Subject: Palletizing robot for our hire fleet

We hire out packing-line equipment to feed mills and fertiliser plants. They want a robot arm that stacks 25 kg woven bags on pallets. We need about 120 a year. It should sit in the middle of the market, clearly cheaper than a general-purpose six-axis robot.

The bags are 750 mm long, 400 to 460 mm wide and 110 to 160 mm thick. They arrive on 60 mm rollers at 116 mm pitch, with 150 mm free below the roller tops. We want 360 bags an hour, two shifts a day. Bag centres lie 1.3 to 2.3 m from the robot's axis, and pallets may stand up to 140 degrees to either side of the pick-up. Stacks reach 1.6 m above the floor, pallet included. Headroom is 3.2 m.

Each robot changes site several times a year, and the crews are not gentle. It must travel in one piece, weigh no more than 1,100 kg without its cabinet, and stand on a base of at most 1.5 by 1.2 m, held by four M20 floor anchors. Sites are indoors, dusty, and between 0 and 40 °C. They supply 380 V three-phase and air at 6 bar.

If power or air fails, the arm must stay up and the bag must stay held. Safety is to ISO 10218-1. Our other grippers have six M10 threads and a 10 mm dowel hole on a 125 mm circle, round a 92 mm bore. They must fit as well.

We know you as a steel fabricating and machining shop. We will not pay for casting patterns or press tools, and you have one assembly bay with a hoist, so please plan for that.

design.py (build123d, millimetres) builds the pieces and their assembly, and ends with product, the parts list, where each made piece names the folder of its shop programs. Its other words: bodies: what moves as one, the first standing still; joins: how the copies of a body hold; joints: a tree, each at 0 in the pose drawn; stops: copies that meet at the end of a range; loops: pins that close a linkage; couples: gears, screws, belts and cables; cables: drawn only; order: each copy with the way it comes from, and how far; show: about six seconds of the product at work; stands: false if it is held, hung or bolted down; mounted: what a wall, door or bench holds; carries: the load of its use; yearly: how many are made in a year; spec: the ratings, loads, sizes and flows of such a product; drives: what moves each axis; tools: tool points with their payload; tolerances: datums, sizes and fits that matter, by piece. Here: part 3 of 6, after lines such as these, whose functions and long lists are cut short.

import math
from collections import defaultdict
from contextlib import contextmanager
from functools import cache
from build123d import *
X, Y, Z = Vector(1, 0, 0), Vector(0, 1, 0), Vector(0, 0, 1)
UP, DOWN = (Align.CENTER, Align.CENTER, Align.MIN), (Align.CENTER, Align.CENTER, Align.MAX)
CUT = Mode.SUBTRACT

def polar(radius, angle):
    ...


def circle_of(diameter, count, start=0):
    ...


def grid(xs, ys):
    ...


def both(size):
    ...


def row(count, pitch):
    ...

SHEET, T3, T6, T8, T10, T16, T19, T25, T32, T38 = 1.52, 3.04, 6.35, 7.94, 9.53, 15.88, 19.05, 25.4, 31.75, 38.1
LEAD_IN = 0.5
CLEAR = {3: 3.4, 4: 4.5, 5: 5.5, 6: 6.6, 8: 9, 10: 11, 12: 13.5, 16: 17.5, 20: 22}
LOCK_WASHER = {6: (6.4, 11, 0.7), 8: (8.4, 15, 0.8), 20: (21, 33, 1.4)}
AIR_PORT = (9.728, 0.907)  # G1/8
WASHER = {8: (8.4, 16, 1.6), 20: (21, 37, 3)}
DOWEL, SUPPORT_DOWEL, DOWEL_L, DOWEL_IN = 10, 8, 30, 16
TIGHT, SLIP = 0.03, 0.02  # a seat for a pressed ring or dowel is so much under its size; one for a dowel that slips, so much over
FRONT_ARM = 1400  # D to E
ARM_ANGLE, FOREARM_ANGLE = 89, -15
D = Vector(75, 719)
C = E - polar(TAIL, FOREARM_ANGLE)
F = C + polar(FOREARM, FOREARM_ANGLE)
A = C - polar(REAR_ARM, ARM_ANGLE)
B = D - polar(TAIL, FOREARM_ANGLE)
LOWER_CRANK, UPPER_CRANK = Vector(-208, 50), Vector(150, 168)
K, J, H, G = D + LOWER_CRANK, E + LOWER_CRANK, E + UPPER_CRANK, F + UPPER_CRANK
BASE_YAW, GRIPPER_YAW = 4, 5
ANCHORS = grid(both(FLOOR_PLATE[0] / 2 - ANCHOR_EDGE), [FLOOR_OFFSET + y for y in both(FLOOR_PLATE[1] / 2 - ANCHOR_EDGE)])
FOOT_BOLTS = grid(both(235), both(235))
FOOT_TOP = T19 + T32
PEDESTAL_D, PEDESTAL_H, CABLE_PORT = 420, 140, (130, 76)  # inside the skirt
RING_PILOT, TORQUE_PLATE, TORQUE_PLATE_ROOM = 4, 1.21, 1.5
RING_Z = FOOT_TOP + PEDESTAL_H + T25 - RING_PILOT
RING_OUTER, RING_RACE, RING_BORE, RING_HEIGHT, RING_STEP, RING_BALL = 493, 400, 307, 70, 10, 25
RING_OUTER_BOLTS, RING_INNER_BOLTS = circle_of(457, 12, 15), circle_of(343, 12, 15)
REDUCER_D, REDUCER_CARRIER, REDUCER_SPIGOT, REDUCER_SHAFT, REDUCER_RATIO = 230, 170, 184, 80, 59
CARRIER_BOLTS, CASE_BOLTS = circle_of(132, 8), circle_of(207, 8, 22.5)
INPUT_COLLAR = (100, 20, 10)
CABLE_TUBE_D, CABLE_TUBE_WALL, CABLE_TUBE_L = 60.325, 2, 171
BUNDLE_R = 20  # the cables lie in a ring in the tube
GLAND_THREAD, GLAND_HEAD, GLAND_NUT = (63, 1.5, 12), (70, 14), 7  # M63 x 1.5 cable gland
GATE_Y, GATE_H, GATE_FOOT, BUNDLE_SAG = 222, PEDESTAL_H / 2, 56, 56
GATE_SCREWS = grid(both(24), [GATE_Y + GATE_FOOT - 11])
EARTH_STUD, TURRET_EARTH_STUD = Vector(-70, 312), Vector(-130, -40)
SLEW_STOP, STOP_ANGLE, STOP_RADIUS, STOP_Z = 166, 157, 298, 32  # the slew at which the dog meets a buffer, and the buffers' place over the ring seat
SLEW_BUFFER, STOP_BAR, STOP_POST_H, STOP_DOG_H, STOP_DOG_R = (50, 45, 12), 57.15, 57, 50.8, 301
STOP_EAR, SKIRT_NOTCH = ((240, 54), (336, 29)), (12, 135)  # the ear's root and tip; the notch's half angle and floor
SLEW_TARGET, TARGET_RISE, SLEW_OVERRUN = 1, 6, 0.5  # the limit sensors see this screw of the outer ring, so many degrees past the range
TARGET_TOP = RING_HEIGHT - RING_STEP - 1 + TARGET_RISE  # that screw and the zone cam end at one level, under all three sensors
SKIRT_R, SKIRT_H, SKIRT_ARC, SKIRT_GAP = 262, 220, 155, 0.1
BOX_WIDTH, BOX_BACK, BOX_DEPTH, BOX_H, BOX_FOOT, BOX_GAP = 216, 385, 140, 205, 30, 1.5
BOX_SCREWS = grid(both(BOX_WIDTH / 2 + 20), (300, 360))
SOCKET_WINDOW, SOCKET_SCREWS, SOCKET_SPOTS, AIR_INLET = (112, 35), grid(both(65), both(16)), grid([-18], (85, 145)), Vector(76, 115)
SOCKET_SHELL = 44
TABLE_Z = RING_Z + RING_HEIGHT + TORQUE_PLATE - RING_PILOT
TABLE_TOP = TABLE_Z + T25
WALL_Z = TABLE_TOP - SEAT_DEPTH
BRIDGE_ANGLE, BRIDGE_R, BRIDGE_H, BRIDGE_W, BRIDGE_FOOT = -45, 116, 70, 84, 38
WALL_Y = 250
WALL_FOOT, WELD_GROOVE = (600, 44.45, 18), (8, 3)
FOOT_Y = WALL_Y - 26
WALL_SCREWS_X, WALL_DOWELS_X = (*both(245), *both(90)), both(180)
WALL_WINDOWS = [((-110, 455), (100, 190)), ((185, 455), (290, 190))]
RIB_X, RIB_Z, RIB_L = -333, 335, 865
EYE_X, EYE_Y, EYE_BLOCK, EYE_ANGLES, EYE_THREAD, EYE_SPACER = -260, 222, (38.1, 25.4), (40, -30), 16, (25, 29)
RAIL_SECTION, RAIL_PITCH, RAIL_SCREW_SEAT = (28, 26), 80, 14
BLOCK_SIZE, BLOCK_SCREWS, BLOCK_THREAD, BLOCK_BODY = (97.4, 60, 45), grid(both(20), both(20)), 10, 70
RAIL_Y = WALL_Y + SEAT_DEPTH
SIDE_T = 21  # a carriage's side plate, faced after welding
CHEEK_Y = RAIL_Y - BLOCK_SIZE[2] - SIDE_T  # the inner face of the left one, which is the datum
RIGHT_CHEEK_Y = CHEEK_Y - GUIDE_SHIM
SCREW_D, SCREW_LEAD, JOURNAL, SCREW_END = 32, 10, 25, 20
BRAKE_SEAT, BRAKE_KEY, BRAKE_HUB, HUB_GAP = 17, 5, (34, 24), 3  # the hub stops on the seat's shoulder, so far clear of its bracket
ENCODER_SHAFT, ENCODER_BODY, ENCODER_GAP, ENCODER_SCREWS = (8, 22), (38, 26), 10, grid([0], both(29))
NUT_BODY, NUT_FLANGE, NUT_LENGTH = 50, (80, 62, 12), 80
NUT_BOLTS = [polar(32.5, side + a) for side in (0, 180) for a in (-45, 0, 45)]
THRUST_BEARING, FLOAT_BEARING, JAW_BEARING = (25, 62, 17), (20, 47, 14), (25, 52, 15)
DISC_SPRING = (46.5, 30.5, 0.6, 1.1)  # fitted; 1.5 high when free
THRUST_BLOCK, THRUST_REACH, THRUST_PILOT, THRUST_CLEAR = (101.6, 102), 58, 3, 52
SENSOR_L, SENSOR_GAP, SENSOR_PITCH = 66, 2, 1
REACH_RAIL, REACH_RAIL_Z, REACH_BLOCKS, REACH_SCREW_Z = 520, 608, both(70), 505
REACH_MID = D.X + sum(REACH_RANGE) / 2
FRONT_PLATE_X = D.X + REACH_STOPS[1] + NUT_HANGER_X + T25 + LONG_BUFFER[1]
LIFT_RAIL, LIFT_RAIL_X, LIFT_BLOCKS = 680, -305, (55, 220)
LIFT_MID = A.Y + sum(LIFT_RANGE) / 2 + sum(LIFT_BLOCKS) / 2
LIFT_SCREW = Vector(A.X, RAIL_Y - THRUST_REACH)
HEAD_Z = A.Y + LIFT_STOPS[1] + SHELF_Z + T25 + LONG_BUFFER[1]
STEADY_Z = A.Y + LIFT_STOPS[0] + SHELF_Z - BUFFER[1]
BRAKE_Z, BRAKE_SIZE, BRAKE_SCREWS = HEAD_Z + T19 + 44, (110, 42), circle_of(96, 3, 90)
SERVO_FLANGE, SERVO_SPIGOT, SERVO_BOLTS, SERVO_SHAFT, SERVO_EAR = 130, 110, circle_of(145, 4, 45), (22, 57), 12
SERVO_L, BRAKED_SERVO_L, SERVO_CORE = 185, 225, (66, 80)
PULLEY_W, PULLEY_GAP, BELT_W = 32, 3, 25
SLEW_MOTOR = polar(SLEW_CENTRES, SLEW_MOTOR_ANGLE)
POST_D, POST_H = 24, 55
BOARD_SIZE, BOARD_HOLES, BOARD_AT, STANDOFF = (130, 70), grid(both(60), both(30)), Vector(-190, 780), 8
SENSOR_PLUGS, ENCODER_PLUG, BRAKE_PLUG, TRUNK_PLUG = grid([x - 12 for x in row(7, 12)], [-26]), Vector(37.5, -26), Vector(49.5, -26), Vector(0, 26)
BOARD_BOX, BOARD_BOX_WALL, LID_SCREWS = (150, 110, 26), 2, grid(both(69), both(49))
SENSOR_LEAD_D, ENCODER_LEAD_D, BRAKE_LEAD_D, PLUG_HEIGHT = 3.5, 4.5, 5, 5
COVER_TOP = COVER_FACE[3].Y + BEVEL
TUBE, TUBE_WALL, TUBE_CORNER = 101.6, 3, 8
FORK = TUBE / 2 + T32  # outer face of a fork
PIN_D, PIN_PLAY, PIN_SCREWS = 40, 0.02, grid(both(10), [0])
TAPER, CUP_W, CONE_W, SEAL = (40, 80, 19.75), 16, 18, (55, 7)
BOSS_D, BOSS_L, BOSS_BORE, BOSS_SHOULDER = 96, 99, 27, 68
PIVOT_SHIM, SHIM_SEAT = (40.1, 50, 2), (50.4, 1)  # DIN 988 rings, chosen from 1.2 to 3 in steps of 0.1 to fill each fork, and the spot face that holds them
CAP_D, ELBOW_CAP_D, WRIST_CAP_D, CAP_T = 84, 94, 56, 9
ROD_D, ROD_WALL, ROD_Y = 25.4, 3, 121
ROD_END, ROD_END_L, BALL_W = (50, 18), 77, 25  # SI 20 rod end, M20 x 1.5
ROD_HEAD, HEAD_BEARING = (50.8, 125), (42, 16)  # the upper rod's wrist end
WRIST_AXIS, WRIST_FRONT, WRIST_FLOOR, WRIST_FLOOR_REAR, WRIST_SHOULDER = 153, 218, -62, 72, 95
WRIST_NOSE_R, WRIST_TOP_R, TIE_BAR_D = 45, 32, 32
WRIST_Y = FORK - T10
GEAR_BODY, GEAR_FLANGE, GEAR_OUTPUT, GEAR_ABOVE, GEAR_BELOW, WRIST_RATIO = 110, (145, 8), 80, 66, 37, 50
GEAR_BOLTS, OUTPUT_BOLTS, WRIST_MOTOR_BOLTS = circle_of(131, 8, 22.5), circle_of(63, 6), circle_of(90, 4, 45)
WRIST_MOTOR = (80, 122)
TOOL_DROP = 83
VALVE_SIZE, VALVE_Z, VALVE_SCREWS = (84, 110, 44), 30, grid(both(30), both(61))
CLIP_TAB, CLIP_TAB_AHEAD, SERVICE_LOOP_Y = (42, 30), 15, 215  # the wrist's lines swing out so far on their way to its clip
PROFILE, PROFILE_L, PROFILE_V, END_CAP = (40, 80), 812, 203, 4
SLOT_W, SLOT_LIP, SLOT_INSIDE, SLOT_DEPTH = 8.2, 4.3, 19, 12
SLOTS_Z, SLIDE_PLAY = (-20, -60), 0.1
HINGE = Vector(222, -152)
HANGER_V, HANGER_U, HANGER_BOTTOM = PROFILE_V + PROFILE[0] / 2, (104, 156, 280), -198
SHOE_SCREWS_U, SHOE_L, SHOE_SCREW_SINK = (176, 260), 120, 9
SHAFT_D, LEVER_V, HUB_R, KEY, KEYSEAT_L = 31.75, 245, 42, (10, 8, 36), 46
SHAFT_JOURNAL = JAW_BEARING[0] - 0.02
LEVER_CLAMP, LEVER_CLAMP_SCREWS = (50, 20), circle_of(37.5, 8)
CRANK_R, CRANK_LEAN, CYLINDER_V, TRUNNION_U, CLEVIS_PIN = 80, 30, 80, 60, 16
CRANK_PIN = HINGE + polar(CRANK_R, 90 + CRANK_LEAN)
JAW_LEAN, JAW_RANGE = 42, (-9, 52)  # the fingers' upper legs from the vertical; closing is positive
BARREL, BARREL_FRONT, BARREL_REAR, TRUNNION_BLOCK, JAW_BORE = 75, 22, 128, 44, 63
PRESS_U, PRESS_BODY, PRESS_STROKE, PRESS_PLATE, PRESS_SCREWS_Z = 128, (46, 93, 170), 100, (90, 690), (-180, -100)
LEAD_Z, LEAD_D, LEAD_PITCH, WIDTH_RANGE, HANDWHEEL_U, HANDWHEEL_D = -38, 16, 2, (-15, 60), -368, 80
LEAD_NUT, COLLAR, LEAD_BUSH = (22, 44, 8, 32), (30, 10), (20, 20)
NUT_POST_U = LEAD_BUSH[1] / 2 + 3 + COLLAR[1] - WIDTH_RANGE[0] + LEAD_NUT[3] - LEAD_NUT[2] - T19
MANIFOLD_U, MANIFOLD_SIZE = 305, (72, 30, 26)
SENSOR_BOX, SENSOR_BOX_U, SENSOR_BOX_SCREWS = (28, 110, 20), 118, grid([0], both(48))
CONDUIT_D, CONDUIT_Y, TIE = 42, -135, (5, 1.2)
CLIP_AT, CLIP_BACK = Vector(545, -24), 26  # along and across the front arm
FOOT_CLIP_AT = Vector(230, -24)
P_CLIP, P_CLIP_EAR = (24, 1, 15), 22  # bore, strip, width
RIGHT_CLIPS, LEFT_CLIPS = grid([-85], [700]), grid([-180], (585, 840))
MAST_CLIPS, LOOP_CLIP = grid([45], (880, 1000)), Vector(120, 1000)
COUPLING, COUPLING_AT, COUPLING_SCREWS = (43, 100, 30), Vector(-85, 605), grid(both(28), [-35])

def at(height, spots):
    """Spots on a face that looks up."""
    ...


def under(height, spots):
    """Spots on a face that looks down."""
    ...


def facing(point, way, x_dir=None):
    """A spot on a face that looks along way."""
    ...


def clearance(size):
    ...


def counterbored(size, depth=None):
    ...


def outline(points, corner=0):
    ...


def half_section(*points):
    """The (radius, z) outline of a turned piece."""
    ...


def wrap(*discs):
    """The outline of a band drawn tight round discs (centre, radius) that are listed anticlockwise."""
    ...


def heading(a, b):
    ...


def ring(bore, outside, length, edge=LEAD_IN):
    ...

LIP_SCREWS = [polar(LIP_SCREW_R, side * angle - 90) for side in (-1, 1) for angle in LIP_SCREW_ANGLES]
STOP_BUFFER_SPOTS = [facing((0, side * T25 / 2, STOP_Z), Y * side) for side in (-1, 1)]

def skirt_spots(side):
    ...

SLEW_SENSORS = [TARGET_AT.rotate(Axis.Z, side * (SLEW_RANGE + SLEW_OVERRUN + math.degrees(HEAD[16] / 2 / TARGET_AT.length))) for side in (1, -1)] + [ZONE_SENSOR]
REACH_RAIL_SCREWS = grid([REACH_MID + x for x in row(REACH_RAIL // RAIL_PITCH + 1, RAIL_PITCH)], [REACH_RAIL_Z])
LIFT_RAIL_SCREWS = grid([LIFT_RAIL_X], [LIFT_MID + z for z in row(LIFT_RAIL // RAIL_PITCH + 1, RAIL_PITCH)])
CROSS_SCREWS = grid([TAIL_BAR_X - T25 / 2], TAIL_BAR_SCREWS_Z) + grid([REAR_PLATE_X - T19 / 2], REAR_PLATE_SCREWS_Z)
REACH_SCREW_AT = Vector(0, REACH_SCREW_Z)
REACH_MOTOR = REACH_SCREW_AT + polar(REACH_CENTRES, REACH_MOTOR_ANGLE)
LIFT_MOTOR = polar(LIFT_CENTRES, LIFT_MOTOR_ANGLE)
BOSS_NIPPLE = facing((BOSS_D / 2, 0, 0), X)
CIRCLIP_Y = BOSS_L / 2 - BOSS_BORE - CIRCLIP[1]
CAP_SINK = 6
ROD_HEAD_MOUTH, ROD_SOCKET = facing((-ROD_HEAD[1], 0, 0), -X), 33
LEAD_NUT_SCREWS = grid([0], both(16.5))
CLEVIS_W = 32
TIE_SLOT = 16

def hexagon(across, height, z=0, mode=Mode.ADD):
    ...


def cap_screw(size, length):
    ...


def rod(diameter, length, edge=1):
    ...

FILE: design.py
@cache
def reducer_carrier():
    with BuildPart() as part:
        add(ring(REDUCER_SHAFT + 10.2, REDUCER_CARRIER, RING_HEIGHT - 2))
        with Locations((0, 0, INPUT_COLLAR[1])):
            Cylinder(INPUT_COLLAR[0] / 2 + 0.1, INPUT_COLLAR[2] + 0.1, mode=CUT)
        with Locations(*at(RING_HEIGHT - 2, CARRIER_BOLTS)):
            counterbored(12)
    return part.part


@cache
def reducer_case():
    with BuildPart() as part:
        bore, outside, spigot = REDUCER_CARRIER / 2 + 0.1, REDUCER_D / 2, REDUCER_SPIGOT / 2 - 0.02
        revolve(half_section((bore, 8), (outside - 1, 8), (outside, 9), (outside, RING_HEIGHT), (spigot, RING_HEIGHT), (spigot, RING_HEIGHT + 6), (bore, RING_HEIGHT + 6)), Axis.Z)
        with Locations(*at(RING_HEIGHT, CASE_BOLTS)):
            Hole(10 / 2, 25)
    return part.part


def shaft_key(diameter, start, length, width=6):
    """A key, supplied in its shaft, toward +x."""
    with Locations((diameter / 2, 0, start)):
        Box(4.2, width, length, align=UP)


SLEW_PULLEY_Z = TABLE_TOP + POST_H - PULLEY_GAP


@cache
def reducer_input():
    top, seat_r = SLEW_PULLEY_Z - RING_Z, REDUCER_SHAFT / 2
    with BuildPart() as part:
        revolve(half_section((33, 4), (seat_r + 5, 4), (seat_r + 5, top - PULLEY_W), (seat_r, top - PULLEY_W), (seat_r, top), (33, top)), Axis.Z)
        with Locations((0, 0, INPUT_COLLAR[1] - INPUT_COLLAR[2] / 2)):
            add(ring(REDUCER_SHAFT, INPUT_COLLAR[0], INPUT_COLLAR[2], 0))
        shaft_key(REDUCER_SHAFT, top - PULLEY_W + 3, PULLEY_W - 6)
    return part.part


def servo_plugs(length):
    """Where the power and the encoder cable leave a servo's angled plugs."""
    return Vector(SERVO_FLANGE / 2 + 13, -22, 75 - length), Vector(SERVO_FLANGE / 2 + 13, 22, 75 - length)


@cache
def servo_stator(length):
    half, relief = SERVO_FLANGE / 2, 41
    with BuildPart() as part:
        extrude(outline(grid([half], both(half)) + grid([-half], (half, -half)), 8), -SERVO_EAR)
        with BuildSketch():
            RectangleRounded(SERVO_FLANGE, SERVO_FLANGE, 8)
            with Locations(*grid(both(relief + 20), both(relief + 20))):
                RectangleRounded(40, 40, 8, mode=CUT)
        extrude(amount=30 - length)
        Cylinder(48, length, align=DOWN)
        Cylinder(SERVO_SPIGOT / 2, 5, align=UP)
        with Locations(*servo_plugs(length)):
            Box(26, 26, 42, align=UP)
        with Locations(*SERVO_BOLTS):
            Hole(CLEAR[8] / 2, SERVO_EAR + 1)
        Hole(SERVO_SHAFT[0] / 2 + 0.05, 130)
        with Locations((0, 0, -30)):
            Cylinder(SERVO_CORE[0] / 2 + 0.5, SERVO_CORE[1] + 2, align=DOWN, mode=CUT)
    return part.part


@cache
def servo_rotor():
    with BuildPart() as part:
        with Locations((0, 0, -130)):
            add(rod(SERVO_SHAFT[0], 130 + SERVO_SHAFT[1]))
        with Locations((0, 0, -31)):
            Cylinder(SERVO_CORE[0] / 2, SERVO_CORE[1], align=DOWN)
        shaft_key(SERVO_SHAFT[0], T19 + PULLEY_GAP + 2, PULLEY_W - 4)
    return part.part


def pulley_radius(pitch, teeth):
    return pitch * teeth / math.tau - {5: 0.57, 8: 0.69}[pitch]


@cache
def pulley(pitch, teeth, bore, flanges=2):
    """A driven pulley has one flange only, so that the belt slides on over its other side."""
    radius, flange = pulley_radius(pitch, teeth), (PULLEY_W - BELT_W) / 2 - 1
    with BuildPart() as part:
        with BuildSketch():
            Circle(radius)
            with Locations(*circle_of(2 * radius - 0.2 * pitch, teeth)):
                Circle(0.31 * pitch, mode=CUT)
        extrude(amount=PULLEY_W)
        with Locations(*[(0, 0, 0), (0, 0, PULLEY_W - flange)][:flanges]):
            Cylinder(radius + 3, flange, align=UP)
        Hole(bore / 2)
        Box(bore / 2 + 2.8, 6, PULLEY_W, align=(Align.MIN, Align.CENTER, Align.MIN), mode=CUT)
        with Locations(facing((0, 0, PULLEY_W / 2), X)):
            Cylinder(5 / 2, radius + 1, align=DOWN, mode=CUT)
    return part.part


@cache
def belt(sizes, centres):
    pitch, large, small = sizes
    loop = lambda back: wrap(((0, 0), pulley_radius(pitch, large) + back), ((centres, 0), pulley_radius(pitch, small) + back))
    with BuildPart() as part:
        extrude(loop(0.33 * pitch), BELT_W)
        extrude(loop(0), BELT_W, mode=CUT)
    return part.part


def rail_section(play):
    half, high = RAIL_SECTION[0] / 2 + play, RAIL_SECTION[1] + play
    side = [(half, 0), (half, 8 - play), (half - 4, 12 - play), (half - 4, 15 - play), (half, 19 - play), (half, high - 2), (half - 2, high)]
    return Plane.YZ * outline(side + [(-y, z) for y, z in reversed(side)])


@cache
def rail(length, holes):
    with BuildPart() as part:
        extrude(rail_section(0), length / 2, both=True)
        with Locations(*at(RAIL_SECTION[1], grid(row(holes, RAIL_PITCH), [0]))):
            CounterBoreHole(CLEAR[8] / 2, 7, RAIL_SECTION[1] - RAIL_SCREW_SEAT)
    return part.part


@cache
def rail_block():
    length, width, height = BLOCK_SIZE
    with BuildPart() as part:
        with Locations((0, 0, 6)):
            Box(BLOCK_BODY, width, height - 6, align=UP)
            Box(length, width - 2, height - 7.5, align=UP)  # end caps with wipers
        extrude(rail_section(0.03), length, both=True, mode=CUT)
        with Locations(*at(height, BLOCK_SCREWS)):
            Hole(8 / 2, BLOCK_THREAD)
    return part.part


THRUST_Z = THRUST_PILOT - 2 * THRUST_BEARING[2]
LOCKNUT_L = 12


@cache
def ball_screw(span, overhang):
    """z = 0 is the inner face of the plate that carries its motor."""
    r, journal, end, tail, thread_end = SCREW_D / 2, JOURNAL / 2, SCREW_END / 2, -span - FLOAT_BEARING[2], THRUST_PILOT + LOCKNUT_L + 2
    with BuildPart() as part:
        revolve(half_section((0, tail), (end - 0.5, tail), (end + 0.005, tail + 0.5), (end + 0.005, -span), (13.5, -span), (13.5, 3 - span), (r, 5.5 - span), (r, THRUST_Z), (journal, THRUST_Z), (journal, thread_end),
                             (journal - 0.5, thread_end), (journal - 0.5, T19 + PULLEY_GAP), (end, T19 + PULLEY_GAP), (end, overhang - 1), (end - 1, overhang), (0, overhang)), Axis.Z)
        shaft_key(SCREW_END, T19 + PULLEY_GAP, PULLEY_W - 1)
    return part.part


@cache
def lift_screw():
    """With a shouldered seat for the brake's hub above, and a stub for the encoder below."""
    span, shoulder = HEAD_Z - STEADY_Z, BRAKE_Z - HEAD_Z + T19 + HUB_GAP
    with BuildPart() as part:
        add(ball_screw(span, shoulder))
        with Locations((0, 0, shoulder - 2)):
            add(rod(SCREW_END, 2, 0.2))
            add(rod(BRAKE_SEAT, BRAKE_HUB[1] + 4))
        shaft_key(BRAKE_SEAT, shoulder + 1, BRAKE_HUB[1] - 2, BRAKE_KEY)
        with Locations((0, 0, -span - FLOAT_BEARING[2] - ENCODER_SHAFT[1])):
            add(rod(ENCODER_SHAFT[0], ENCODER_SHAFT[1] + 1, LEAD_IN))
    return part.part


@cache
def screw_encoder():
    """It rides on its hollow shaft; a spring plate, whose feet lie on z = 0, keeps it from turning."""
    (diameter, length), foot, strip = ENCODER_BODY, ENCODER_SCREWS[1].Y, 0.5
    leg = [(foot - 7, ENCODER_GAP - strip), (foot - 7, 0), (foot + 5, 0), (foot + 5, strip), (foot - 7 + strip, strip), (foot - 7 + strip, ENCODER_GAP)]
    with BuildPart() as part:
        extrude(Plane.YZ * outline(leg + [(-y, z) for y, z in reversed(leg)]), 10, both=True)
        with Locations((0, 0, ENCODER_GAP)):
            add(rod(diameter, length))
        Cylinder(7.05, ENCODER_GAP + length - 4, align=UP, mode=CUT)
        with Locations(*ENCODER_SCREWS):
            clearance(3)
    return part.part


@cache
def encoder_hub():
    # Its clamp ring is drawn without slit and screw
    with BuildPart() as part:
        with Locations((0, 0, 1)):
            add(ring(ENCODER_SHAFT[0], 18, ENCODER_GAP - 2))
            add(ring(ENCODER_SHAFT[0], 14, ENCODER_GAP + ENCODER_BODY[1] - 5.05))
    return part.part


@cache
def ball_nut():
    with BuildPart() as part:
        with BuildSketch():
            Circle(NUT_FLANGE[0] / 2)
            Rectangle(NUT_FLANGE[0], NUT_FLANGE[1], mode=Mode.INTERSECT)
        extrude(amount=NUT_FLANGE[2])
        Cylinder(NUT_BODY / 2 - 0.02, NUT_LENGTH - NUT_FLANGE[2], align=DOWN)
        Hole(SCREW_D / 2 + 0.05)
        with Locations(*NUT_BOLTS):
            clearance(8)
    return part.part


@cache
def disc_spring():
    outside, bore, thick, high = DISC_SPRING
    with BuildPart() as part:
        revolve(half_section((bore / 2, 0), (outside / 2, high - thick), (outside / 2, high), (bore / 2, thick)), Axis.Z)
    return part.part


@cache
def locknut():
    with BuildPart() as part:
        add(ring(JOURNAL, 37, LOCKNUT_L))
        with Locations(*circle_of(37, 4)):
            Box(4, 4, 3 * LOCKNUT_L, mode=CUT)
    return part.part


@cache
def brake_body():
    with BuildPart() as part:
        add(ring(BRAKE_HUB[0] + 0.2, *BRAKE_SIZE, 1.5))
        with Locations(*BRAKE_SCREWS):
            clearance(5)
    return part.part

@cache
def brake_hub():
    with BuildPart() as part:
        with Locations((0, 0, HUB_GAP)):
            add(ring(BRAKE_SEAT - TIGHT, *BRAKE_HUB, 0.3))
            Box(BRAKE_SEAT / 2 + 2.3, BRAKE_KEY, BRAKE_HUB[1], align=(Align.MIN, Align.CENTER, Align.MIN), mode=CUT)
    return part.part


@cache
def buffer(diameter, length, stud=15):
    with BuildPart() as part:
        r = diameter / 2
        revolve(half_section((0, -stud), (4, -stud), (4, 0), (r, 0), (r, length - 3), (r - 3, length), (0, length)), Axis.Z)
    return part.part


@cache
def standoff():
    with BuildPart() as part:
        hexagon(5.5, STANDOFF)
        Cylinder(1.5, 8, align=DOWN)
        with Locations((0, 0, STANDOFF)):
            Hole(1.5, 6)
    return part.part


@cache
def socket():
    """Its contacts lie in a sealed back shell, which the cables leave through glands."""
    with BuildPart() as part:
        Box(140, 43, 5, align=UP)
        with BuildSketch():
            RectangleRounded(SOCKET_WINDOW[0] - 2, SOCKET_WINDOW[1] - 2, 3)
        extrude(amount=-SOCKET_SHELL)
        with BuildSketch():
            RectangleRounded(120, 43, 5)
        extrude(amount=29)
        with Locations((0, 0, 29)):
            Box(108, 31, 16, align=DOWN, mode=CUT)
        with Locations(*SOCKET_SCREWS):
            clearance(4)
    return part.part


@cache
def air_inlet():
    with BuildPart() as part:
        hexagon(24, 8)
        Cylinder(9, 18, align=UP)
        Cylinder(10, 20, align=DOWN)
        Hole(5)
    return part.part


EYE_SHANK, EYE_RING, EYE_COLLAR = 55, (23, 6.5), 33  # the collar's face lies so far under the ring's middle


@cache
def eye_bolt():
    with BuildPart() as part:
        Torus(*EYE_RING, rotation=(90, 0, 0))
        with Locations((0, 0, -EYE_COLLAR)):
            Cone(15, 10, 11, align=UP)
            Cylinder(EYE_THREAD / 2, EYE_SHANK, align=DOWN)
    return part.part


@cache
def rod_end():
    """The shank points to +x."""
    with BuildPart() as part:
        Cylinder(ROD_END[0] / 2, ROD_END[1])
        with Locations(facing((24, 0, 0), X)):
            Cone(9, 13.5, 12, align=UP)
        with Locations(facing((ROD_END_L, 0, 0), X)):
            Cylinder(13.5, ROD_END_L - 36, align=DOWN)
            Cylinder(15, 13, align=DOWN)
            Hole(10, ROD_SOCKET)
        Sphere(17.53, mode=CUT)
    return part.part


@cache
def rod_ball():
    with BuildPart() as part:
        Sphere(17.5)
        Box(40, 40, BALL_W, mode=Mode.INTERSECT)
        Hole(10.05)
    return part.part


@cache
def head_bearing():
    with BuildPart() as part:
        Cylinder(HEAD_BEARING[0] / 2, HEAD_BEARING[1])
        Sphere(17.53, mode=CUT)
    return part.part


@cache
def gear_case():
    """z = 0 is the flange's upper face."""
    with BuildPart() as part:
        Cylinder(GEAR_BODY / 2 - 0.02, GEAR_ABOVE, align=UP)
        Cylinder(GEAR_FLANGE[0] / 2, GEAR_FLANGE[1], align=DOWN)
        Cylinder(GEAR_BODY / 2, GEAR_BELOW - 7, align=DOWN)
        Cylinder(GEAR_OUTPUT / 2 + 0.05, GEAR_BELOW, align=DOWN, mode=CUT)
        with Locations(*GEAR_BOLTS):
            clearance(5)
        with Locations((0, 0, GEAR_ABOVE)):
            Hole(35, 4)
            Hole(13)
        Cylinder(15.05, GEAR_ABOVE - 5.97, align=UP, mode=CUT)
        with Locations(*at(GEAR_ABOVE, WRIST_MOTOR_BOLTS)):
            Hole(5 / 2, 15)
    return part.part


@cache
def gear_output():
    with BuildPart() as part:
        Cylinder(GEAR_OUTPUT / 2 - 0.02, GEAR_BELOW, align=DOWN)
        with Locations(*under(-GEAR_BELOW, OUTPUT_BOLTS)):
            Hole(6 / 2, 15)
    return part.part


@cache
def gear_input():
    with BuildPart() as part:
        Cylinder(15, GEAR_ABOVE - 6, align=UP)
        with Locations((0, 0, GEAR_ABOVE)):
            Hole(19 / 2, 36)
            Box(19 / 2 + 2.8, 6, 36, align=(Align.MIN, Align.CENTER, Align.MAX), mode=CUT)
    return part.part


WRIST_PLUGS = (Vector(-WRIST_MOTOR[0] / 2 - 8, -14, 100), Vector(-WRIST_MOTOR[0] / 2 - 8, 14, 100))


@cache
def wrist_stator():
    side, length = WRIST_MOTOR
    with BuildPart() as part:
        with BuildSketch():
            RectangleRounded(side, side, 6)
        extrude(amount=8)
        with BuildSketch():
            RectangleRounded(side, side, 6)
            with Locations(*grid(both(36), both(36))):
                RectangleRounded(20, 20, 5, mode=CUT)
        extrude(amount=length)
        Cylinder(34.98, 3, align=DOWN)
        with Locations(*WRIST_PLUGS):
            Box(16, 18, 28, align=DOWN)
        with Locations(*WRIST_MOTOR_BOLTS):
            Hole(CLEAR[5] / 2, 9)
        Hole(19 / 2 + 0.05, 80)
        with Locations((0, 0, 18)):
            Cylinder(21.5, 52, align=UP, mode=CUT)
    return part.part


@cache
def wrist_rotor():
    with BuildPart() as part:
        with Locations((0, 0, -35)):
            add(rod(19, 115))
        with Locations((0, 0, 19)):
            Cylinder(21, 50, align=UP)
        shaft_key(19, -32, 24)
    return part.part


VALVE_PORTS = [Vector(x, -VALVE_SIZE[1] / 2 - 8, z) for x in both(17) for z in (18, 32)]


@cache
def valve_block():
    """Two double-solenoid 5/2 valves behind a non-return valve: the jaws stay shut when power or air fails.
    The press plates go down at 1.5 bar only, so that they steady the bag and can't force the jaws open."""
    width, height, depth = VALVE_SIZE
    with BuildPart() as part:
        Box(width, height + 26, 5, align=UP)
        Box(width, height - 30, 22, align=UP)
        with Locations(*grid(both(22), [0])):
            Box(26, height, depth, align=UP)
        with Locations(*[facing(port, Y) for port in VALVE_PORTS]):
            Cylinder(5.5, 10, align=UP)
        with Locations(*VALVE_SCREWS):
            clearance(5)
    return part.part


SLOT_NUT_Z, SLOT_NUT_DEPTH = 1, 10.3
SHOE_SCREWS = grid(both((SHOE_SCREWS_U[1] - SHOE_SCREWS_U[0]) / 2), [0])


def slot_bar(length, play, screws):
    """Its neck ends short of the slot's mouth, so that its screws draw it against the lips."""
    neck, half = SLOT_W / 2 - play, SLOT_INSIDE / 2 - 1
    side = [(neck, -SLOT_NUT_Z), (neck, -SLOT_LIP), (half, -SLOT_LIP), (half, -SLOT_LIP - 2.5), (5.2, -SLOT_NUT_DEPTH)]
    with BuildPart() as part:
        extrude(Plane.YZ * outline(side + [(-y, z) for y, z in reversed(side)]), length / 2, both=True)
        with Locations(*screws):
            Hole(6 / 2)
    return part.part


@cache
def slot_nut():
    return slot_bar(22, 0.2, [Vector()])


@cache
def slide_shoe():
    """Two of them clamp a hanger to its profile; a carrier's eight screws hold 440 N m against the 160 of a full-speed slew.
    They are slackened to set the width, and only then does the width screw move the carrier."""
    return slot_bar(SHOE_L, SLIDE_PLAY, SHOE_SCREWS)


@cache
def lever_clamp():
    """Its cones grip shaft and lever without play. With its screws at 10 N m it carries 230 N m, three times a lever's peak, and presses 60 MPa on the aluminium."""
    # Rings, cones and screws are drawn as one piece
    with BuildPart() as part:
        add(ring(SHAFT_JOURNAL, *LEVER_CLAMP))
        with Locations(*at(LEVER_CLAMP[1], LEVER_CLAMP_SCREWS)):
            add(cap_screw(6, 16))
    return part.part


@cache
def profile_cap():
    with BuildPart() as part:
        with BuildSketch():
            RectangleRounded(*PROFILE, 3)
        extrude(amount=END_CAP)
        with Locations(*grid([0], both(PROFILE[1] / 4))):
            Cylinder(3.2, 12, align=DOWN)
        with Locations(*[Pos(0, y, -z) for y in both(PROFILE[1] / 4) for z in (3, 6, 9)]):
            Cone(3.2, 3.75, 2.5, align=DOWN)  # barbs
    return part.part


@cache
def parallel_key():
    with BuildPart() as part:
        Box(KEY[2], KEY[0], KEY[1], align=UP)
    return part.part


def jaw_stroke(angle):
    return (HINGE + polar(CRANK_R, 90 + CRANK_LEAN - angle) - Vector(TRUNNION_U, CRANK_PIN.Y)).length - (CRANK_PIN.X - TRUNNION_U)


JAW_STROKE = [round(jaw_stroke(angle), 1) for angle in JAW_RANGE]
PISTON_Z, PISTON_L = -95, 20
JAW_PORTS = [facing((0, BARREL / 2, z), Y, Z) for z in (14 - BARREL_REAR, 8)]


@cache
def jaw_barrel():
    """With front trunnions; the rod points to +z. At 5 bar it holds its jaw shut with 114 N m before friction; a bag at full reach and slew speed asks for about 102.
    That margin is too thin: before release an 80 mm bore must take its place, for which the carriers need a new layout."""
    with BuildPart() as part:
        with BuildSketch(Plane.XY.offset(-BARREL_REAR)):
            RectangleRounded(BARREL - 4, BARREL - 4, 12)
        extrude(amount=BARREL_REAR)
        with Locations((0, 0, -BARREL_REAR), (0, 0, BARREL_FRONT - 38)):
            Box(BARREL, BARREL, 38, align=UP)
        with Locations(facing((0, 0, 0), X)):
            Cylinder(11, BARREL + 2)
            Cylinder(7.98, BARREL + 2 + 2 * T16)
        with Locations((0, 0, PISTON_Z + JAW_STROKE[0])):
            Cylinder(JAW_BORE / 2, JAW_STROKE[1] - JAW_STROKE[0] + PISTON_L, align=UP, mode=CUT)
            Cylinder(10.03, 2 * BARREL_REAR, align=UP, mode=CUT)
        with Locations(*JAW_PORTS):
            Hole(AIR_PORT[0] / 2, 9)
    return part.part


@cache
def jaw_rod():
    pin = CRANK_PIN.X - TRUNNION_U
    with BuildPart() as part:
        with Locations((0, 0, PISTON_Z)):
            Cylinder(JAW_BORE / 2 - 0.03, PISTON_L, align=UP)
            Cylinder(10, pin - 60 - PISTON_Z, align=UP)
        with Locations((0, 0, pin - 64)):
            Box(CLEVIS_W, CLEVIS_W, 64 + 18, align=UP)
        with Locations((0, 0, pin - 42)):
            Box(T16 + 0.2, 2 * CLEVIS_W, 70, align=UP, mode=CUT)
        with Locations(facing((0, 0, pin), X)):
            Hole(CLEVIS_PIN / 2, CLEVIS_W)
    return part.part


@cache
def e_clip():
    with BuildPart() as part:
        add(ring(12, 23, 1.3, 0))
        Box(12, 10.5, 4, align=(Align.MIN, Align.CENTER, Align.CENTER), mode=CUT)
    return part.part


PRESS_PORTS = [facing((u, PRESS_BODY[1] / 2, PRESS_BODY[2] - 14), Y) for u in both(11)]
PRESS_FOOT, GUIDES = 13, grid([0], both(26))


@cache
def press_barrel():
    """Guided cylinder, 25 mm bore; -y lies on the hanger."""
    with BuildPart() as part:
        with BuildSketch():
            RectangleRounded(*PRESS_BODY[:2], 2)
            with Locations(*grid(both(PRESS_BODY[0] / 2), both(12))):
                Rectangle(8, 5, mode=CUT)  # slots for the reed switches
        extrude(amount=PRESS_BODY[2])
        with Locations(*GUIDES, Vector()):
            Hole(6.03, PRESS_STROKE + 36)
        with Locations((0, 0, 20)):
            Cylinder(12.5, PRESS_STROKE + 16, align=UP, mode=CUT)
        with Locations(*[facing((0, -PRESS_BODY[1] / 2, z - HANGER_BOTTOM), -Y) for z in PRESS_SCREWS_Z]):
            Hole(8 / 2, 13.5)
        with Locations(*PRESS_PORTS):
            Hole(AIR_PORT[0] / 2, 9)
    return part.part


@cache
def press_rod():
    with BuildPart() as part:
        with Locations((0, 0, -PRESS_FOOT)):
            Box(PRESS_BODY[0] - 4, PRESS_BODY[1] - 4, PRESS_FOOT - 1, align=UP)
        with Locations(*at(-1, [*GUIDES, Vector()])):
            Cylinder(6, PRESS_STROKE + 35, align=UP)
        with Locations((0, 0, PRESS_STROKE + 20)):
            Cylinder(12.47, 16, align=UP)
        with Locations(*under(-PRESS_FOOT, grid([0], both(18)))):
            Hole(6 / 2, 10)
    return part.part


@cache
def elbow_fitting():
    """Its tube leaves toward +y."""
    with BuildPart() as part:
        Cylinder(AIR_PORT[0] / 2, 7, align=DOWN)
        Cylinder(7, 20, align=UP)
        with Locations(facing((0, 0, 13), Y)):
            Cylinder(6, 18, align=UP)
    return part.part


@cache
def manifold():
    with BuildPart() as part:
        Box(*MANIFOLD_SIZE, align=UP)
        fillet(part.edges().filter_by(Axis.X).group_by(Axis.Z)[-1], 6)
        clearance(6)
    return part.part


@cache
def sensor_box():
    with BuildPart() as part:
        with BuildSketch():
            RectangleRounded(*SENSOR_BOX[:2], 4)
        extrude(amount=SENSOR_BOX[2])
        with Locations(*grid([0], row(5, 17))):
            Cylinder(5, SENSOR_BOX[2] + 6, align=UP)
        with Locations(*SENSOR_BOX_SCREWS):
            clearance(4)
    return part.part


@cache
def lead_screw():
    """Right hand toward +z, left hand toward the handwheel."""
    with BuildPart() as part:
        with Locations((0, 0, HANDWHEEL_U - 8)):
            add(rod(LEAD_D, OUTER_COLLAR_U + COLLAR[1] + 12 - HANDWHEEL_U))
    return part.part


OUTER_COLLAR_U = NUT_POST_U + T19 + LEAD_NUT[2] + 5 + WIDTH_RANGE[1]  # the nut's screw heads stop on it


@cache
def lead_nut():
    body, flange, thick, length = LEAD_NUT
    with BuildPart() as part:
        Cylinder(flange / 2, thick, align=UP)
        Cylinder(body / 2 - 0.02, length - thick, align=DOWN)
        Hole(LEAD_D / 2 + 0.05)
        with Locations(*LEAD_NUT_SCREWS):
            clearance(5)
    return part.part


@cache
def handwheel():
    with BuildPart() as part:
        Torus(HANDWHEEL_D / 2 - 7, 7)
        with Locations((0, 0, -8)):
            Cylinder(15, 32, align=UP)
        with PolarLocations(21, 3):
            Box(20, 9, 6)
        Hole(LEAD_D / 2)
        with Locations(facing((0, 0, 16), X)):
            Cylinder(5 / 2, 16, align=DOWN, mode=CUT)
    return part.part


# Diameter and place round the centre tube of each cable that passes the slew joint
BUNDLE = {
    "slew power": (12, 20), "slew encoder": (7, 54), "lift power": (12, 88), "lift encoder": (7, 122), "earth": (4, 144), "trunk": (9, 169),
    "wrist power": (8, 199), "wrist encoder": (7, 226), "air": (10, 256), "gripper": (7, 286), "reach encoder": (7, 311), "reach power": (12, 343),
}


@cache
def cable_gland():
    """It takes the cables with their plugs on, and its two halves squeeze the slit insert round them."""
    # Halves and insert are drawn as one piece
    with BuildPart() as part:
        hexagon(*GLAND_HEAD)
        Cylinder(GLAND_THREAD[0] / 2, GLAND_THREAD[2], align=DOWN)
        for diameter, angle in BUNDLE.values():
            with Locations(polar(BUNDLE_R, angle)):
                Hole(diameter / 2)
    return part.part


@cache
def gland_nut():
    with BuildPart() as part:
        hexagon(GLAND_HEAD[0], GLAND_NUT)
        Hole(GLAND_THREAD[0] / 2)
    return part.part


@cache
def tube_bushing():
    """The cables turn in one at each end of the centre tube."""
    seat_r = CABLE_TUBE_D / 2 - CABLE_TUBE_WALL
    with BuildPart() as part:
        revolve(half_section((seat_r - 1.5, 10), (seat_r - 1.5, -1), (seat_r + 0.5, -3), (seat_r + 4, -3), (seat_r + 4, 0), (seat_r + 0.3, 0), (seat_r + 0.3, 9), (seat_r - 0.5, 10)), Axis.Z)
    return part.part


@cache
def arm_coupling():
    """Parts the wrist's four lines, so that the arm's harness and the slew belt can be changed. They run along y."""
    # Socket and latched plug are drawn as one piece
    with BuildPart() as part:
        Box(*COUPLING, align=UP)
        fillet(part.edges().filter_by(Axis.Y).group_by(Axis.Z)[-1], 4)
        with Locations((0, COUPLING_SCREWS[0].Y)):
            Box(COUPLING[0] + 24, 14, 4, align=UP)
        with Locations((0, 0, COUPLING[2] / 2)):
            Box(COUPLING[0] + 8, 24, 12)  # latches
        with Locations(*COUPLING_SCREWS):
            clearance(4)
    return part.part


@cache
def board_box():
    """Each lead passes a membrane grommet that seals and grips it."""
    # The grommets are drawn as plain holes
    (length, width, height), wall = BOARD_BOX, BOARD_BOX_WALL
    leads = [*[(plug, SENSOR_LEAD_D) for plug in SENSOR_PLUGS], (ENCODER_PLUG, ENCODER_LEAD_D), (BRAKE_PLUG, BRAKE_LEAD_D), (TRUNK_PLUG, BUNDLE["trunk"][0])]
    with BuildPart() as part:
        with BuildSketch():
            RectangleRounded(length, width, 5)
        extrude(amount=height)
        with BuildSketch(Plane.XY.offset(wall)):
            Rectangle(length - 2 * wall, width - 2 * wall)
            with Locations(*LID_SCREWS):
                Rectangle(10, 10, mode=CUT)
        extrude(amount=height, mode=CUT)
        with Locations(*BOARD_HOLES):
            clearance(3)
        with Locations(*at(height, LID_SCREWS)):
            Hole(3 / 2, 12)
        for plug, diameter in leads:
            with Locations(facing((plug.X, math.copysign(width / 2, plug.Y), wall + STANDOFF + PLUG_HEIGHT), Y)):
                Hole(diameter / 2, 2 * wall)
    return part.part


@cache
def board_lid():
    with BuildPart() as part:
        with BuildSketch():
            RectangleRounded(*BOARD_BOX[:2], 5)
        extrude(amount=BOARD_BOX_WALL)
        with Locations(*LID_SCREWS):
            clearance(3)
    return part.part


@cache
def earth_lug():
    """The wire leaves toward +x."""
    with BuildPart() as part:
        extrude(wrap(((0, 0), 6.5), ((12, 0), 3)), 1)
        with Locations(facing((12, 0, 3), X)):
            Cylinder(2.8, 10, align=UP)
        Hole(3.2)
    return part.part


@cache
def p_clip():
    """The cables run along y."""
    bore, strip, width = P_CLIP
    with BuildPart() as part:
        Box(P_CLIP_EAR + 8, width, 2 * strip, align=(Align.MIN, Align.CENTER, Align.MIN))
        with Locations(facing((0, 0, bore / 2 + strip), Y)):
            Cylinder(bore / 2 + strip, width)
            Hole(bore / 2, width)
        with Locations((P_CLIP_EAR, 0)):
            clearance(6)
    return part.part


def cable_tie(*discs):
    with BuildPart() as part:
        extrude(wrap(*[(centre, radius + TIE[1]) for centre, radius in discs]), TIE[0] / 2, both=True)
        extrude(wrap(*discs), TIE[0] / 2, both=True, mode=CUT)
    return part.part


@cache
def rod_tie():
    return cable_tie(((0, 0), ROD_D / 2), (((ROD_D + CONDUIT_D) / 2 + 0.5, 0), CONDUIT_D / 2 + 0.2))


@cache
def bracket_tie():
    return cable_tie(((CONDUIT_D / 2 + 0.5, 0), CONDUIT_D / 2 + 0.2), ((-T3, TIE_SLOT - 2), 0.02), ((-T3, 2 - TIE_SLOT), 0.02))


# ---------------------------------------------------------------- where each copy sits, in the order of assembly

AT, BODIES, JOINS, BENCHES = defaultdict(list), defaultdict(list), [], [[]]


def place(name, body, spot):
    AT[name].append(spot)
    BODIES[body].append(f"{name}-{len(AT[name])}")
    return BODIES[body][-1]


def axis_of(spot, way=Z):
    return [round(v, 6) for v in (spot * Pos(way)).position - spot.position]


def put(copies, way=Z, travel=100, **how):
    BENCHES[-1].append({"put": list(copies), **(how or {"from": list(way), "travel": travel})})
    return list(copies)


def fit(name, body, spots, way=None, travel=100, **how):
    """Copies of one piece. They come along way, or else along their own z, as a screw does."""
    by_way = defaultdict(list)
    for spot in spots:
        by_way[tuple(axis_of(spot) if way is None else way)].append(place(name, body, spot))
    return [copy for towards, copies in by_way.items() for copy in put(copies, towards, travel, **how)]


def fit_unit(parts, spot, way=None, travel=100):
    """The parts of one bought unit, as (name, body)."""
    return put([place(name, body, spot) for name, body in parts], axis_of(spot) if way is None else way, travel)


def screws(size, length, body, spots):
    return fit(f"Screw M{size}x{length}", body, spots, travel=length + 5)


def join(how, copies, others):
    JOINS.extend([a, b, how] for a in copies for b in others)


@contextmanager
def bench(name, way=Z, travel=300, **how):
    """What is built aside, and then goes in as one."""
    BENCHES.append([])
    yield
    steps = BENCHES.pop()
    BENCHES[-1].append({"group": name, "steps": steps})
    put(["@" + name], way, travel, **how)


def on(frame, spots):
    return [frame * spot for spot in spots]


def upright(point, y=0, angle=0):
    """In the plane of the arm, with z toward the viewer."""
    way = polar(1, angle)
    return facing((point.X, y, point.Y), -Y, (way.X, 0, way.Y))


def faces(frame, distance):
    """Two spots that look away from each other, the viewer's side first."""
    return [frame * Pos(0, 0, distance), frame * Rot(180, 0, 0) * Pos(0, 0, distance)]


ORIGIN = [Vector()]
BASE = Rot(0, 0, BASE_YAW)
SLEW = Pos(0, 0, RING_Z)
TABLE = Pos(0, 0, TABLE_Z)
REAR, FRONT, FORE, LINK = upright(A, 0, ARM_ANGLE), upright(D, 0, ARM_ANGLE), upright(C, 0, FOREARM_ANGLE), upright(B, 0, FOREARM_ANGLE)
LOWER_ROD, UPPER_ROD = upright(K, ROD_Y, ARM_ANGLE), upright(H, ROD_Y, FOREARM_ANGLE)
SLEW_DRIVE = Pos(0, 0, TABLE_TOP + POST_H + T19) * Rot(180, 0, 0)
REACH_DRIVE = facing((FRONT_PLATE_X, 0, REACH_SCREW_Z), X, Y)
LIFT_DRIVE = Pos(LIFT_SCREW.X, LIFT_SCREW.Y, HEAD_Z)
SLEW_SERVO = Pos(SLEW_MOTOR) * SLEW_DRIVE * Rot(0, 0, 180)
REACH_SERVO = REACH_DRIVE * Pos(REACH_MOTOR - REACH_SCREW_AT) * Rot(0, 0, 90)
LIFT_SERVO = LIFT_DRIVE * Pos(LIFT_MOTOR) * Rot(0, 0, 90)
WRIST = Pos(F.X + WRIST_AXIS, 0, F.Y + WRIST_FLOOR)
TOOL = WRIST * Pos(0, 0, -GEAR_BELOW - TOOL_DROP) * Rot(0, 0, GRIPPER_YAW)
GRIPPER = TOOL * Pos(0, 0, -T16)
JAWS = {"front": GRIPPER, "rear": GRIPPER * Rot(0, 0, 180)}
VALVES = facing((F.X + WRIST_FRONT, 0, F.Y + VALVE_Z), X, Y)
BOX = BASE * upright(Vector(0, T19), BOX_BACK)
GATE = BASE * upright(Vector(0, FOOT_TOP + GATE_H), GATE_Y)
ARM_COUPLING = upright(COUPLING_AT, -WALL_Y - T16)
BOARD_BOX_AT = upright(BOARD_AT, -WALL_Y - T16)
BOARD = BOARD_BOX_AT * Pos(0, 0, BOARD_BOX_WALL + STANDOFF)
MAST = upright(Vector(), -WALL_Y - T16)
MAST_P_CLIPS = [*on(MAST, at(T6, MAST_CLIPS)), MAST * facing(LOOP_CLIP, -Z, -X)]
CONDUIT_BRACKET = FRONT * Pos(FRONT_ARM, 0, FORK)
ARM_CLIP, FOOT_CLIP = FRONT * Pos(CLIP_AT + Z * TUBE / 2), FRONT * Pos(FOOT_CLIP_AT + Z * FORK)
P_CLIPS = [facing((p.X, side * (WALL_Y + T16), p.Y), Y * side, -X * side) for side, spots in ((-1, RIGHT_CLIPS), (1, LEFT_CLIPS)) for p in spots]
TUBE_FOOT_Z, BRIDGE_Z = FOOT_TOP + PEDESTAL_H - 4, TABLE_TOP + BRIDGE_H
EARTH_LUGS = [BASE * Pos(EARTH_STUD + Z * T19), Pos(TURRET_EARTH_STUD + Z * TABLE_TOP) * Rot(0, 0, 90)]
SENSOR_BOX_AT = GRIPPER * Pos(SENSOR_BOX_U, 0, T16)
SCREW_ENCODER = facing((LIFT_SCREW.X, LIFT_SCREW.Y, STEADY_Z - T19), -Z, X)
WRIST_BROW = Vector(WRIST_FRONT, WRIST_SHOULDER) - UPPER_CRANK
BROW_ANGLE = heading(Vector(), WRIST_BROW) + math.degrees(math.asin(WRIST_TOP_R / WRIST_BROW.length))  # down the cheek's slanted front edge
WRIST_CLIP = upright(G, WRIST_Y - CLIP_TAB[1] / 2, BROW_ANGLE) * facing((CLIP_TAB_AHEAD, WRIST_TOP_R, 0), Y, X)


def fit_earth(body, spot):
    fit("Earth lug", body, [spot])
    fit("Lock washer M6", body, [spot * Pos(0, 0, 1)])
    fit("Earth stud", body, [spot * Pos(0, 0, 1 + LOCK_WASHER[6][2])])


def locked_screws(size, length, body, spots):
    """Under a cover's screws, toothed washers bite through the paint and earth it."""
    fit(f"Lock washer M{size}", body, spots, travel=20)
    screws(size, length, body, [spot * Pos(0, 0, LOCK_WASHER[size][2]) for spot in spots])


def fit_gland(body, spot):
    fit("Cable gland", body, [spot], travel=30)
    fit("Gland nut", body, on(spot, under(-T3, ORIGIN)), travel=15)


def build_base():
    fit("Floor plate", "base", [BASE])
    fit("Anchor", "base", on(BASE, at(0, ANCHORS)))
    fit("Washer M20", "base", on(BASE, at(T19, ANCHORS)))
    fit("Nut M20", "base", on(BASE, at(T19 + WASHER[20][2], ANCHORS)))
    with bench("pedestal"):
        ring_seat = fit("Ring seat", "base", [BASE * Pos(0, 0, FOOT_TOP + PEDESTAL_H)])
        post = BASE * Rot(0, 0, STOP_ANGLE) * Pos(STOP_RADIUS, 0, RING_Z + RING_PILOT)
        join("weld", ring_seat, fit("Stop post", "base", [post]))
        shell = fit("Pedestal shell", "base", [BASE * Pos(0, 0, FOOT_TOP)], -Z)
        join("weld", shell, ring_seat + fit("Foot flange", "base", [BASE * Pos(0, 0, T19)], -Z))
        # Cam and tube are tacked on once the pedestal's seats are milled
        join("weld", ring_seat, fit("Zone cam", "base", [BASE * SLEW * Pos(0, 0, RING_PILOT)]))
        tube = fit("Cable tube", "base", [Pos(0, 0, TUBE_FOOT_Z)])
        join("weld", tube, ring_seat)
        join("press", tube, fit("Tube bushing", "base", [Pos(0, 0, TUBE_FOOT_Z)], -Z, 200) + fit("Tube bushing", "base", under(TUBE_FOOT_Z + CABLE_TUBE_L, ORIGIN), Z))
    with bench("cable gate", axis_of(BASE, Y), 100):
        fit("Cable gate", "base", [BASE * facing((0, GATE_Y, FOOT_TOP + GATE_H), Y, -X)])
        fit_gland("base", GATE)
    screws(6, 14, "base", on(BASE, at(FOOT_TOP + T3, GATE_SCREWS)))
    put([place("Reducer carrier", "base", BASE * SLEW), place("Reducer case", "turret", SLEW), place("Reducer input", "slew input", SLEW)], Z, 200)
    screws(12, 75, "base", on(BASE * SLEW, at(RING_HEIGHT - 15, CARRIER_BOLTS)))
    put([place("Slewing ring outer", "base", BASE * SLEW), place("Slewing ring inner", "turret", SLEW)], Z, 200)
    ring_screws = on(BASE * SLEW, at(RING_HEIGHT - RING_STEP - 17, RING_OUTER_BOLTS))
    target = ring_screws.pop(SLEW_TARGET)
    screws(16, 65, "base", ring_screws)
    fit("Target washer", "base", [target])
    screws(16, 70, "base", [target * Pos(0, 0, TARGET_RISE)])
    skirt = BASE * Pos(0, 0, FOOT_TOP + T3)
    for name, start, way in (("Rear skirt", -90 - SKIRT_ARC, polar(1, STOP_ANGLE + SKIRT_NOTCH[0])), ("Front skirt", -90, Z)):
        with bench(name.lower(), axis_of(BASE, way)):
            half = fit(name, "base", [skirt])
            join("weld", half, fit("Skirt lip", "base", [BASE * Pos(0, 0, FOOT_TOP) * Rot(0, 0, start)], -Z))
            if name == "Front skirt":
                fit("Skirt strap", "base", [skirt], axis_of(BASE, Y))
                screws(5, 8, "base", on(skirt, skirt_spots(1)))
    screws(5, 8, "base", on(skirt, skirt_spots(-1)))
    screws(5, 12, "base", on(BASE, at(FOOT_TOP + T3, LIP_SCREWS)))
    fit("Washer M20", "base", on(BASE, at(FOOT_TOP, FOOT_BOLTS)))
    locked_screws(20, 55, "base", on(BASE, at(FOOT_TOP + WASHER[20][2], FOOT_BOLTS)))
    fit("Slew buffer", "base", on(post, STOP_BUFFER_SPOTS), travel=20)
    fit_earth("base", EARTH_LUGS[0])
    with bench("connector box", axis_of(BASE, Y)):
        fit("Connector box", "base", [BOX])
        fit("Power socket", "base", on(BOX, under(0, SOCKET_SPOTS[:1])))
        fit("Base socket", "base", on(BOX, under(0, SOCKET_SPOTS[1:])))
        corners = [spot + p for spot in SOCKET_SPOTS for p in SOCKET_SCREWS]
        screws(4, 12, "base", on(BOX, under(-5, corners)))
        fit("Nut M4", "base", on(BOX, at(T3, corners)), travel=15)
        fit("Air inlet", "base", on(BOX, under(0, [AIR_INLET])))
        fit("Thin nut M20", "base", on(BOX, at(T3, [AIR_INLET])), travel=30)
    locked_screws(6, 16, "base", on(BASE, at(T19 + T3, BOX_SCREWS)))


def fit_pulley(name, body, spot, bore, screw_l):
    fit(name, body, [spot], travel=60)
    fit(f"Set screw M5x{screw_l}", body, [spot * facing((-bore / 2 - screw_l, 0, PULLEY_W / 2), -X)], travel=70)


def fit_servo(stator, body, spot):
    """z = 0 of the spot is the plate's face; the nuts lie on its far side."""
    fit_unit([(stator, "turret"), (stator.replace("stator", "rotor"), body)], spot, [-v for v in axis_of(spot)], 70)
    fit("Screw M8x45", "turret", on(spot, under(-SERVO_EAR, SERVO_BOLTS)), travel=BRAKED_SERVO_L + 50)
    fit("Washer M8", "turret", on(spot, at(T19, SERVO_BOLTS)), travel=25)
    fit("Nut M8", "turret", on(spot, at(T19 + WASHER[8][2], SERVO_BOLTS)), travel=25)


def fit_belt(name, drive, angle, servo, screw_l=8):
    """With the motor slid in, its pulley goes on together with the belt, which slides over the driven pulley's open side.
    The set screw is tightened between the belt's two runs, and the belt is tensioned in the motor's slots."""
    spot = drive * Rot(0, 0, angle) * Pos(0, 0, T19 + PULLEY_GAP + (PULLEY_W - BELT_W) / 2)
    with bench(f"{name.lower()} belt", axis_of(servo), 110):
        fit_pulley(f"{name} motor pulley", f"{name.lower()} motor", servo * Pos(0, 0, T19 + PULLEY_GAP), SERVO_SHAFT[0], screw_l)
        fit(f"{name} belt", "turret", [spot], path=[axis_of(spot, X * 80), axis_of(spot, Z * 40)])


def fit_sensors(spots, tip):
    """The spots are on the outer face; tip is how far inside it they sense."""
    fit("Limit sensor", "turret", [spot * Pos(0, 0, -tip) for spot in spots], travel=SENSOR_L)
    fit("Thin nut M12", "turret", spots, travel=40)


def build_turntable():
    fit("Torque plate", "turret", [SLEW * Pos(0, 0, RING_HEIGHT)])
    dog = TABLE * Rot(0, 0, STOP_ANGLE - 180) * Pos(STOP_DOG_R, 0, -STOP_DOG_H)
    with bench("turntable"):
        join("weld", fit("Turntable", "turret", [TABLE]), fit("Stop dog", "turret", [dog], -Z))
    screws(16, 50, "turret", at(TABLE_TOP, RING_INNER_BOLTS))
    screws(10, 20, "turret", on(SLEW, at(RING_HEIGHT + TORQUE_PLATE, CASE_BOLTS)))
    fit_sensors(at(TABLE_TOP, SLEW_SENSORS), TABLE_TOP - (RING_Z + TARGET_TOP + SENSOR_GAP))
    fit_pulley("Slew pulley", "slew input", Pos(0, 0, SLEW_PULLEY_Z - PULLEY_W), REDUCER_SHAFT, 16)
    join("press", fit("Dowel", "turret", at(WALL_Z - DOWEL_L / 2, grid(WALL_DOWELS_X, [FOOT_Y]))), ["Turntable-1"])


def build_wall(name, side):
    wall, inner = upright(Vector(), side * WALL_Y + (side > 0) * T16), -Y * side
    over_dowels = [[0, 0, 16]] if side > 0 else []
    with bench(name.lower(), path=[*over_dowels, list(-inner * 200)]):
        plate = fit(name, "turret", [wall])
        foot = Pos(0, side * WALL_Y, WALL_Z) * Rot(0, 0, 90 - 90 * side)
        join("weld", plate, fit("Wall foot", "turret", [foot], inner))
        join("weld", plate, fit("Wall rib", "turret", [Pos(RIB_X, side * (WALL_Y + T16 + T38 / 2), RIB_Z)], -inner))
        join("weld", plate, fit("Eye block", "turret", [Pos(EYE_X, side * WALL_Y, COVER_TOP - SHEET - EYE_BLOCK[1]) * Rot(0, 0, -90 * side)], inner))
        for rail_name, mid, length, way, holes, body, blocks in (
            ("Reach rail", (REACH_MID, REACH_RAIL_Z), REACH_RAIL, X, REACH_RAIL_SCREWS, "reach carriage", grid([D.X + x for x in REACH_BLOCKS], [REACH_RAIL_Z])),
            ("Lift rail", (LIFT_RAIL_X, LIFT_MID), LIFT_RAIL, Z, LIFT_RAIL_SCREWS, "lift carriage", grid([LIFT_RAIL_X], [A.Y + z for z in LIFT_BLOCKS])),
        ):
            fit(rail_name, "turret", [facing((mid[0], side * RAIL_Y, mid[1]), inner, way)])
            screws(8, 25, "turret", [facing((p.X, side * (RAIL_Y - RAIL_SCREW_SEAT), p.Y), inner) for p in holes])
            for p in blocks:
                to_end = length / 2 + BLOCK_SIZE[0] / 2 + 5 - Vector(p.X - mid[0], 0, p.Y - mid[1]).dot(way)
                fit("Rail block", body, [facing((p.X, side * RAIL_Y, p.Y), inner, way)], path=[list(way * to_end), list(inner * 60)])


def through_window(x, side):
    """The way out from a wall's foot."""
    return [[0, 0, 100], [WALL_WINDOWS[x > 0][0][0] - x, 0, 0], [0, side * 120, 0]]

def foot_screws(side):
    for x in WALL_SCREWS_X:
        fit("Screw M12x40", "turret", [Pos(x, side * FOOT_Y, WALL_Z + WALL_FOOT[2])], path=through_window(x, side))


def support_dowels(side, points, supports):
    for p, support in zip(points, supports):
        join("press", fit("Support dowel", "turret", [facing((p.X, side * (RAIL_Y - DOWEL_IN), p.Y), Y * side)], travel=40), [support])


def wall_screws(side, points):
    screws(10, 35, "turret", [facing((p.X, side * (WALL_Y + T16), p.Y), Y * side) for p in points])


def fit_taper(spot, housing, outer_body, inner_body):
    """One tapered roller bearing with its seal; the spot is the mouth of its bore."""
    cup, _ = fit_unit([("Taper cup", outer_body), ("Taper cone", inner_body)], spot * Pos(0, 0, -BOSS_BORE), travel=40)
    join("press", [cup, *fit("Lip seal", outer_body, [spot * Pos(0, 0, -SEAL[1])], travel=20)], [housing])
    fit("Seal ring", inner_body, [spot * Pos(0, 0, TAPER[2] - BOSS_BORE)], travel=20)


def fit_bearings(frame, boss, boss_body, pin_body):
    fit("Cone spacer", pin_body, [frame], travel=80)
    fit("Circlip", boss_body, faces(frame, CIRCLIP_Y), travel=40)
    for mouth in faces(frame, BOSS_L / 2):
        fit_taper(mouth, boss, boss_body, pin_body)
    fit("Grease nipple", boss_body, [frame * BOSS_NIPPLE], travel=20)


def fit_shims(body, point, half=TUBE / 2):
    """They stick in their spot faces with grease until the pin is in."""
    fit("Pivot shim", body, faces(upright(point), -half - SHIM_SEAT[1]), travel=10)


def fit_caps(name, body, spots):
    fit(name, body, spots, travel=12)
    screws(6, 16, body, [cap * spot for cap in spots for spot in at(CAP_T - CAP_SINK, PIN_SCREWS)])


def fit_pin(point, body, pin="Pivot pin", half=FORK):
    frame = upright(point, 0, ARM_ANGLE)
    fit(pin, body, [frame], -Y, 2 * half + 5)
    fit_caps("Pin cap", body, faces(frame, half))


def fit_ball_screw(name, carriage, spot, drive):
    body = f"{name.lower()} screw"
    put([place(f"{name} screw", body, drive), place(f"{name} nut", carriage, spot)], axis_of(spot), 330)
    screws(8, 30, carriage, on(spot, at(NUT_FLANGE[2], NUT_BOLTS)))


def fit_thrust_bearings(body, drive):
    fit("Thrust block", "turret", [drive * Pos(0, 0, -T38)], travel=180)
    for k in range(2):
        fit_unit([("Thrust bearing outer", "turret"), ("Thrust bearing inner", body)], drive * Pos(0, 0, THRUST_Z + k * THRUST_BEARING[2]), travel=170)
    fit("Locknut", body, [drive * Pos(0, 0, THRUST_PILOT)], travel=140)
    fit("Thrust shim", "turret", [drive * Pos(0, 0, THRUST_PILOT)], travel=140)


def fit_float_bearing(body, spot):
    _, inner = fit_unit([("Float bearing outer", "turret"), ("Float bearing inner", body)], spot * Pos(0, 0, -FLOAT_BEARING[2]), [-v for v in axis_of(spot)], 30)
    join("press", [inner], [body.capitalize() + "-1"])


def fit_float_housing(name, spot, mouth, buffer_name, buffers_at):
    with bench(name.lower(), [-v for v in axis_of(mouth)], 100):
        fit(name, "turret", [spot])
        fit("Disc spring", "turret", [mouth * Pos(0, 0, -FLOAT_BEARING[2] - DISC_SPRING[3])])
        fit(buffer_name, "turret", on(mouth, at(0, buffers_at)))


def screw_carriages(side):
    """The left blocks are the datum. On the right a shim is slid into the gap that each block leaves."""
    cheek = CHEEK_Y if side > 0 else -RIGHT_CHEEK_Y
    for body, way, points in (("lift carriage", -X, grid([LIFT_RAIL_X], [A.Y + z for z in LIFT_BLOCKS])), ("reach carriage", Z, grid([D.X + x for x in REACH_BLOCKS], [REACH_RAIL_Z]))):
        for p in points:
            if side < 0:
                fit("Guide shim", body, [upright(p, cheek - SIDE_T)], way)
            way_in = [[0, -side * 110, 0], [-100 - p.X, 0, 0], [0, 0, 700]]
            fit("Screw M8x30", body, [facing((p.X + q.X, cheek, p.Y + q.Y), -Y * side) for q in BLOCK_SCREWS], path=way_in)


def build_frame():
    """The left wall stands on its dowels, and the cross members alone set the right one: its foot is screwed down where it comes to lie, and dowelled there."""
    build_wall("Left wall", 1)
    foot_screws(1)
    build_slew_drive()
    build_lift()
    build_reach()
    screw_carriages(1)
    wall_screws(1, CROSS_SCREWS)
    build_wall("Right wall", -1)
    wall_screws(-1, CROSS_SCREWS)
    foot_screws(-1)
    for x in WALL_DOWELS_X:
        join("press", fit("Dowel", "turret", [Pos(x, -FOOT_Y, WALL_Z - DOWEL_L / 2)], path=through_window(x, -1)), ["Turntable-1"])
    screw_carriages(-1)
    build_reach_drive()
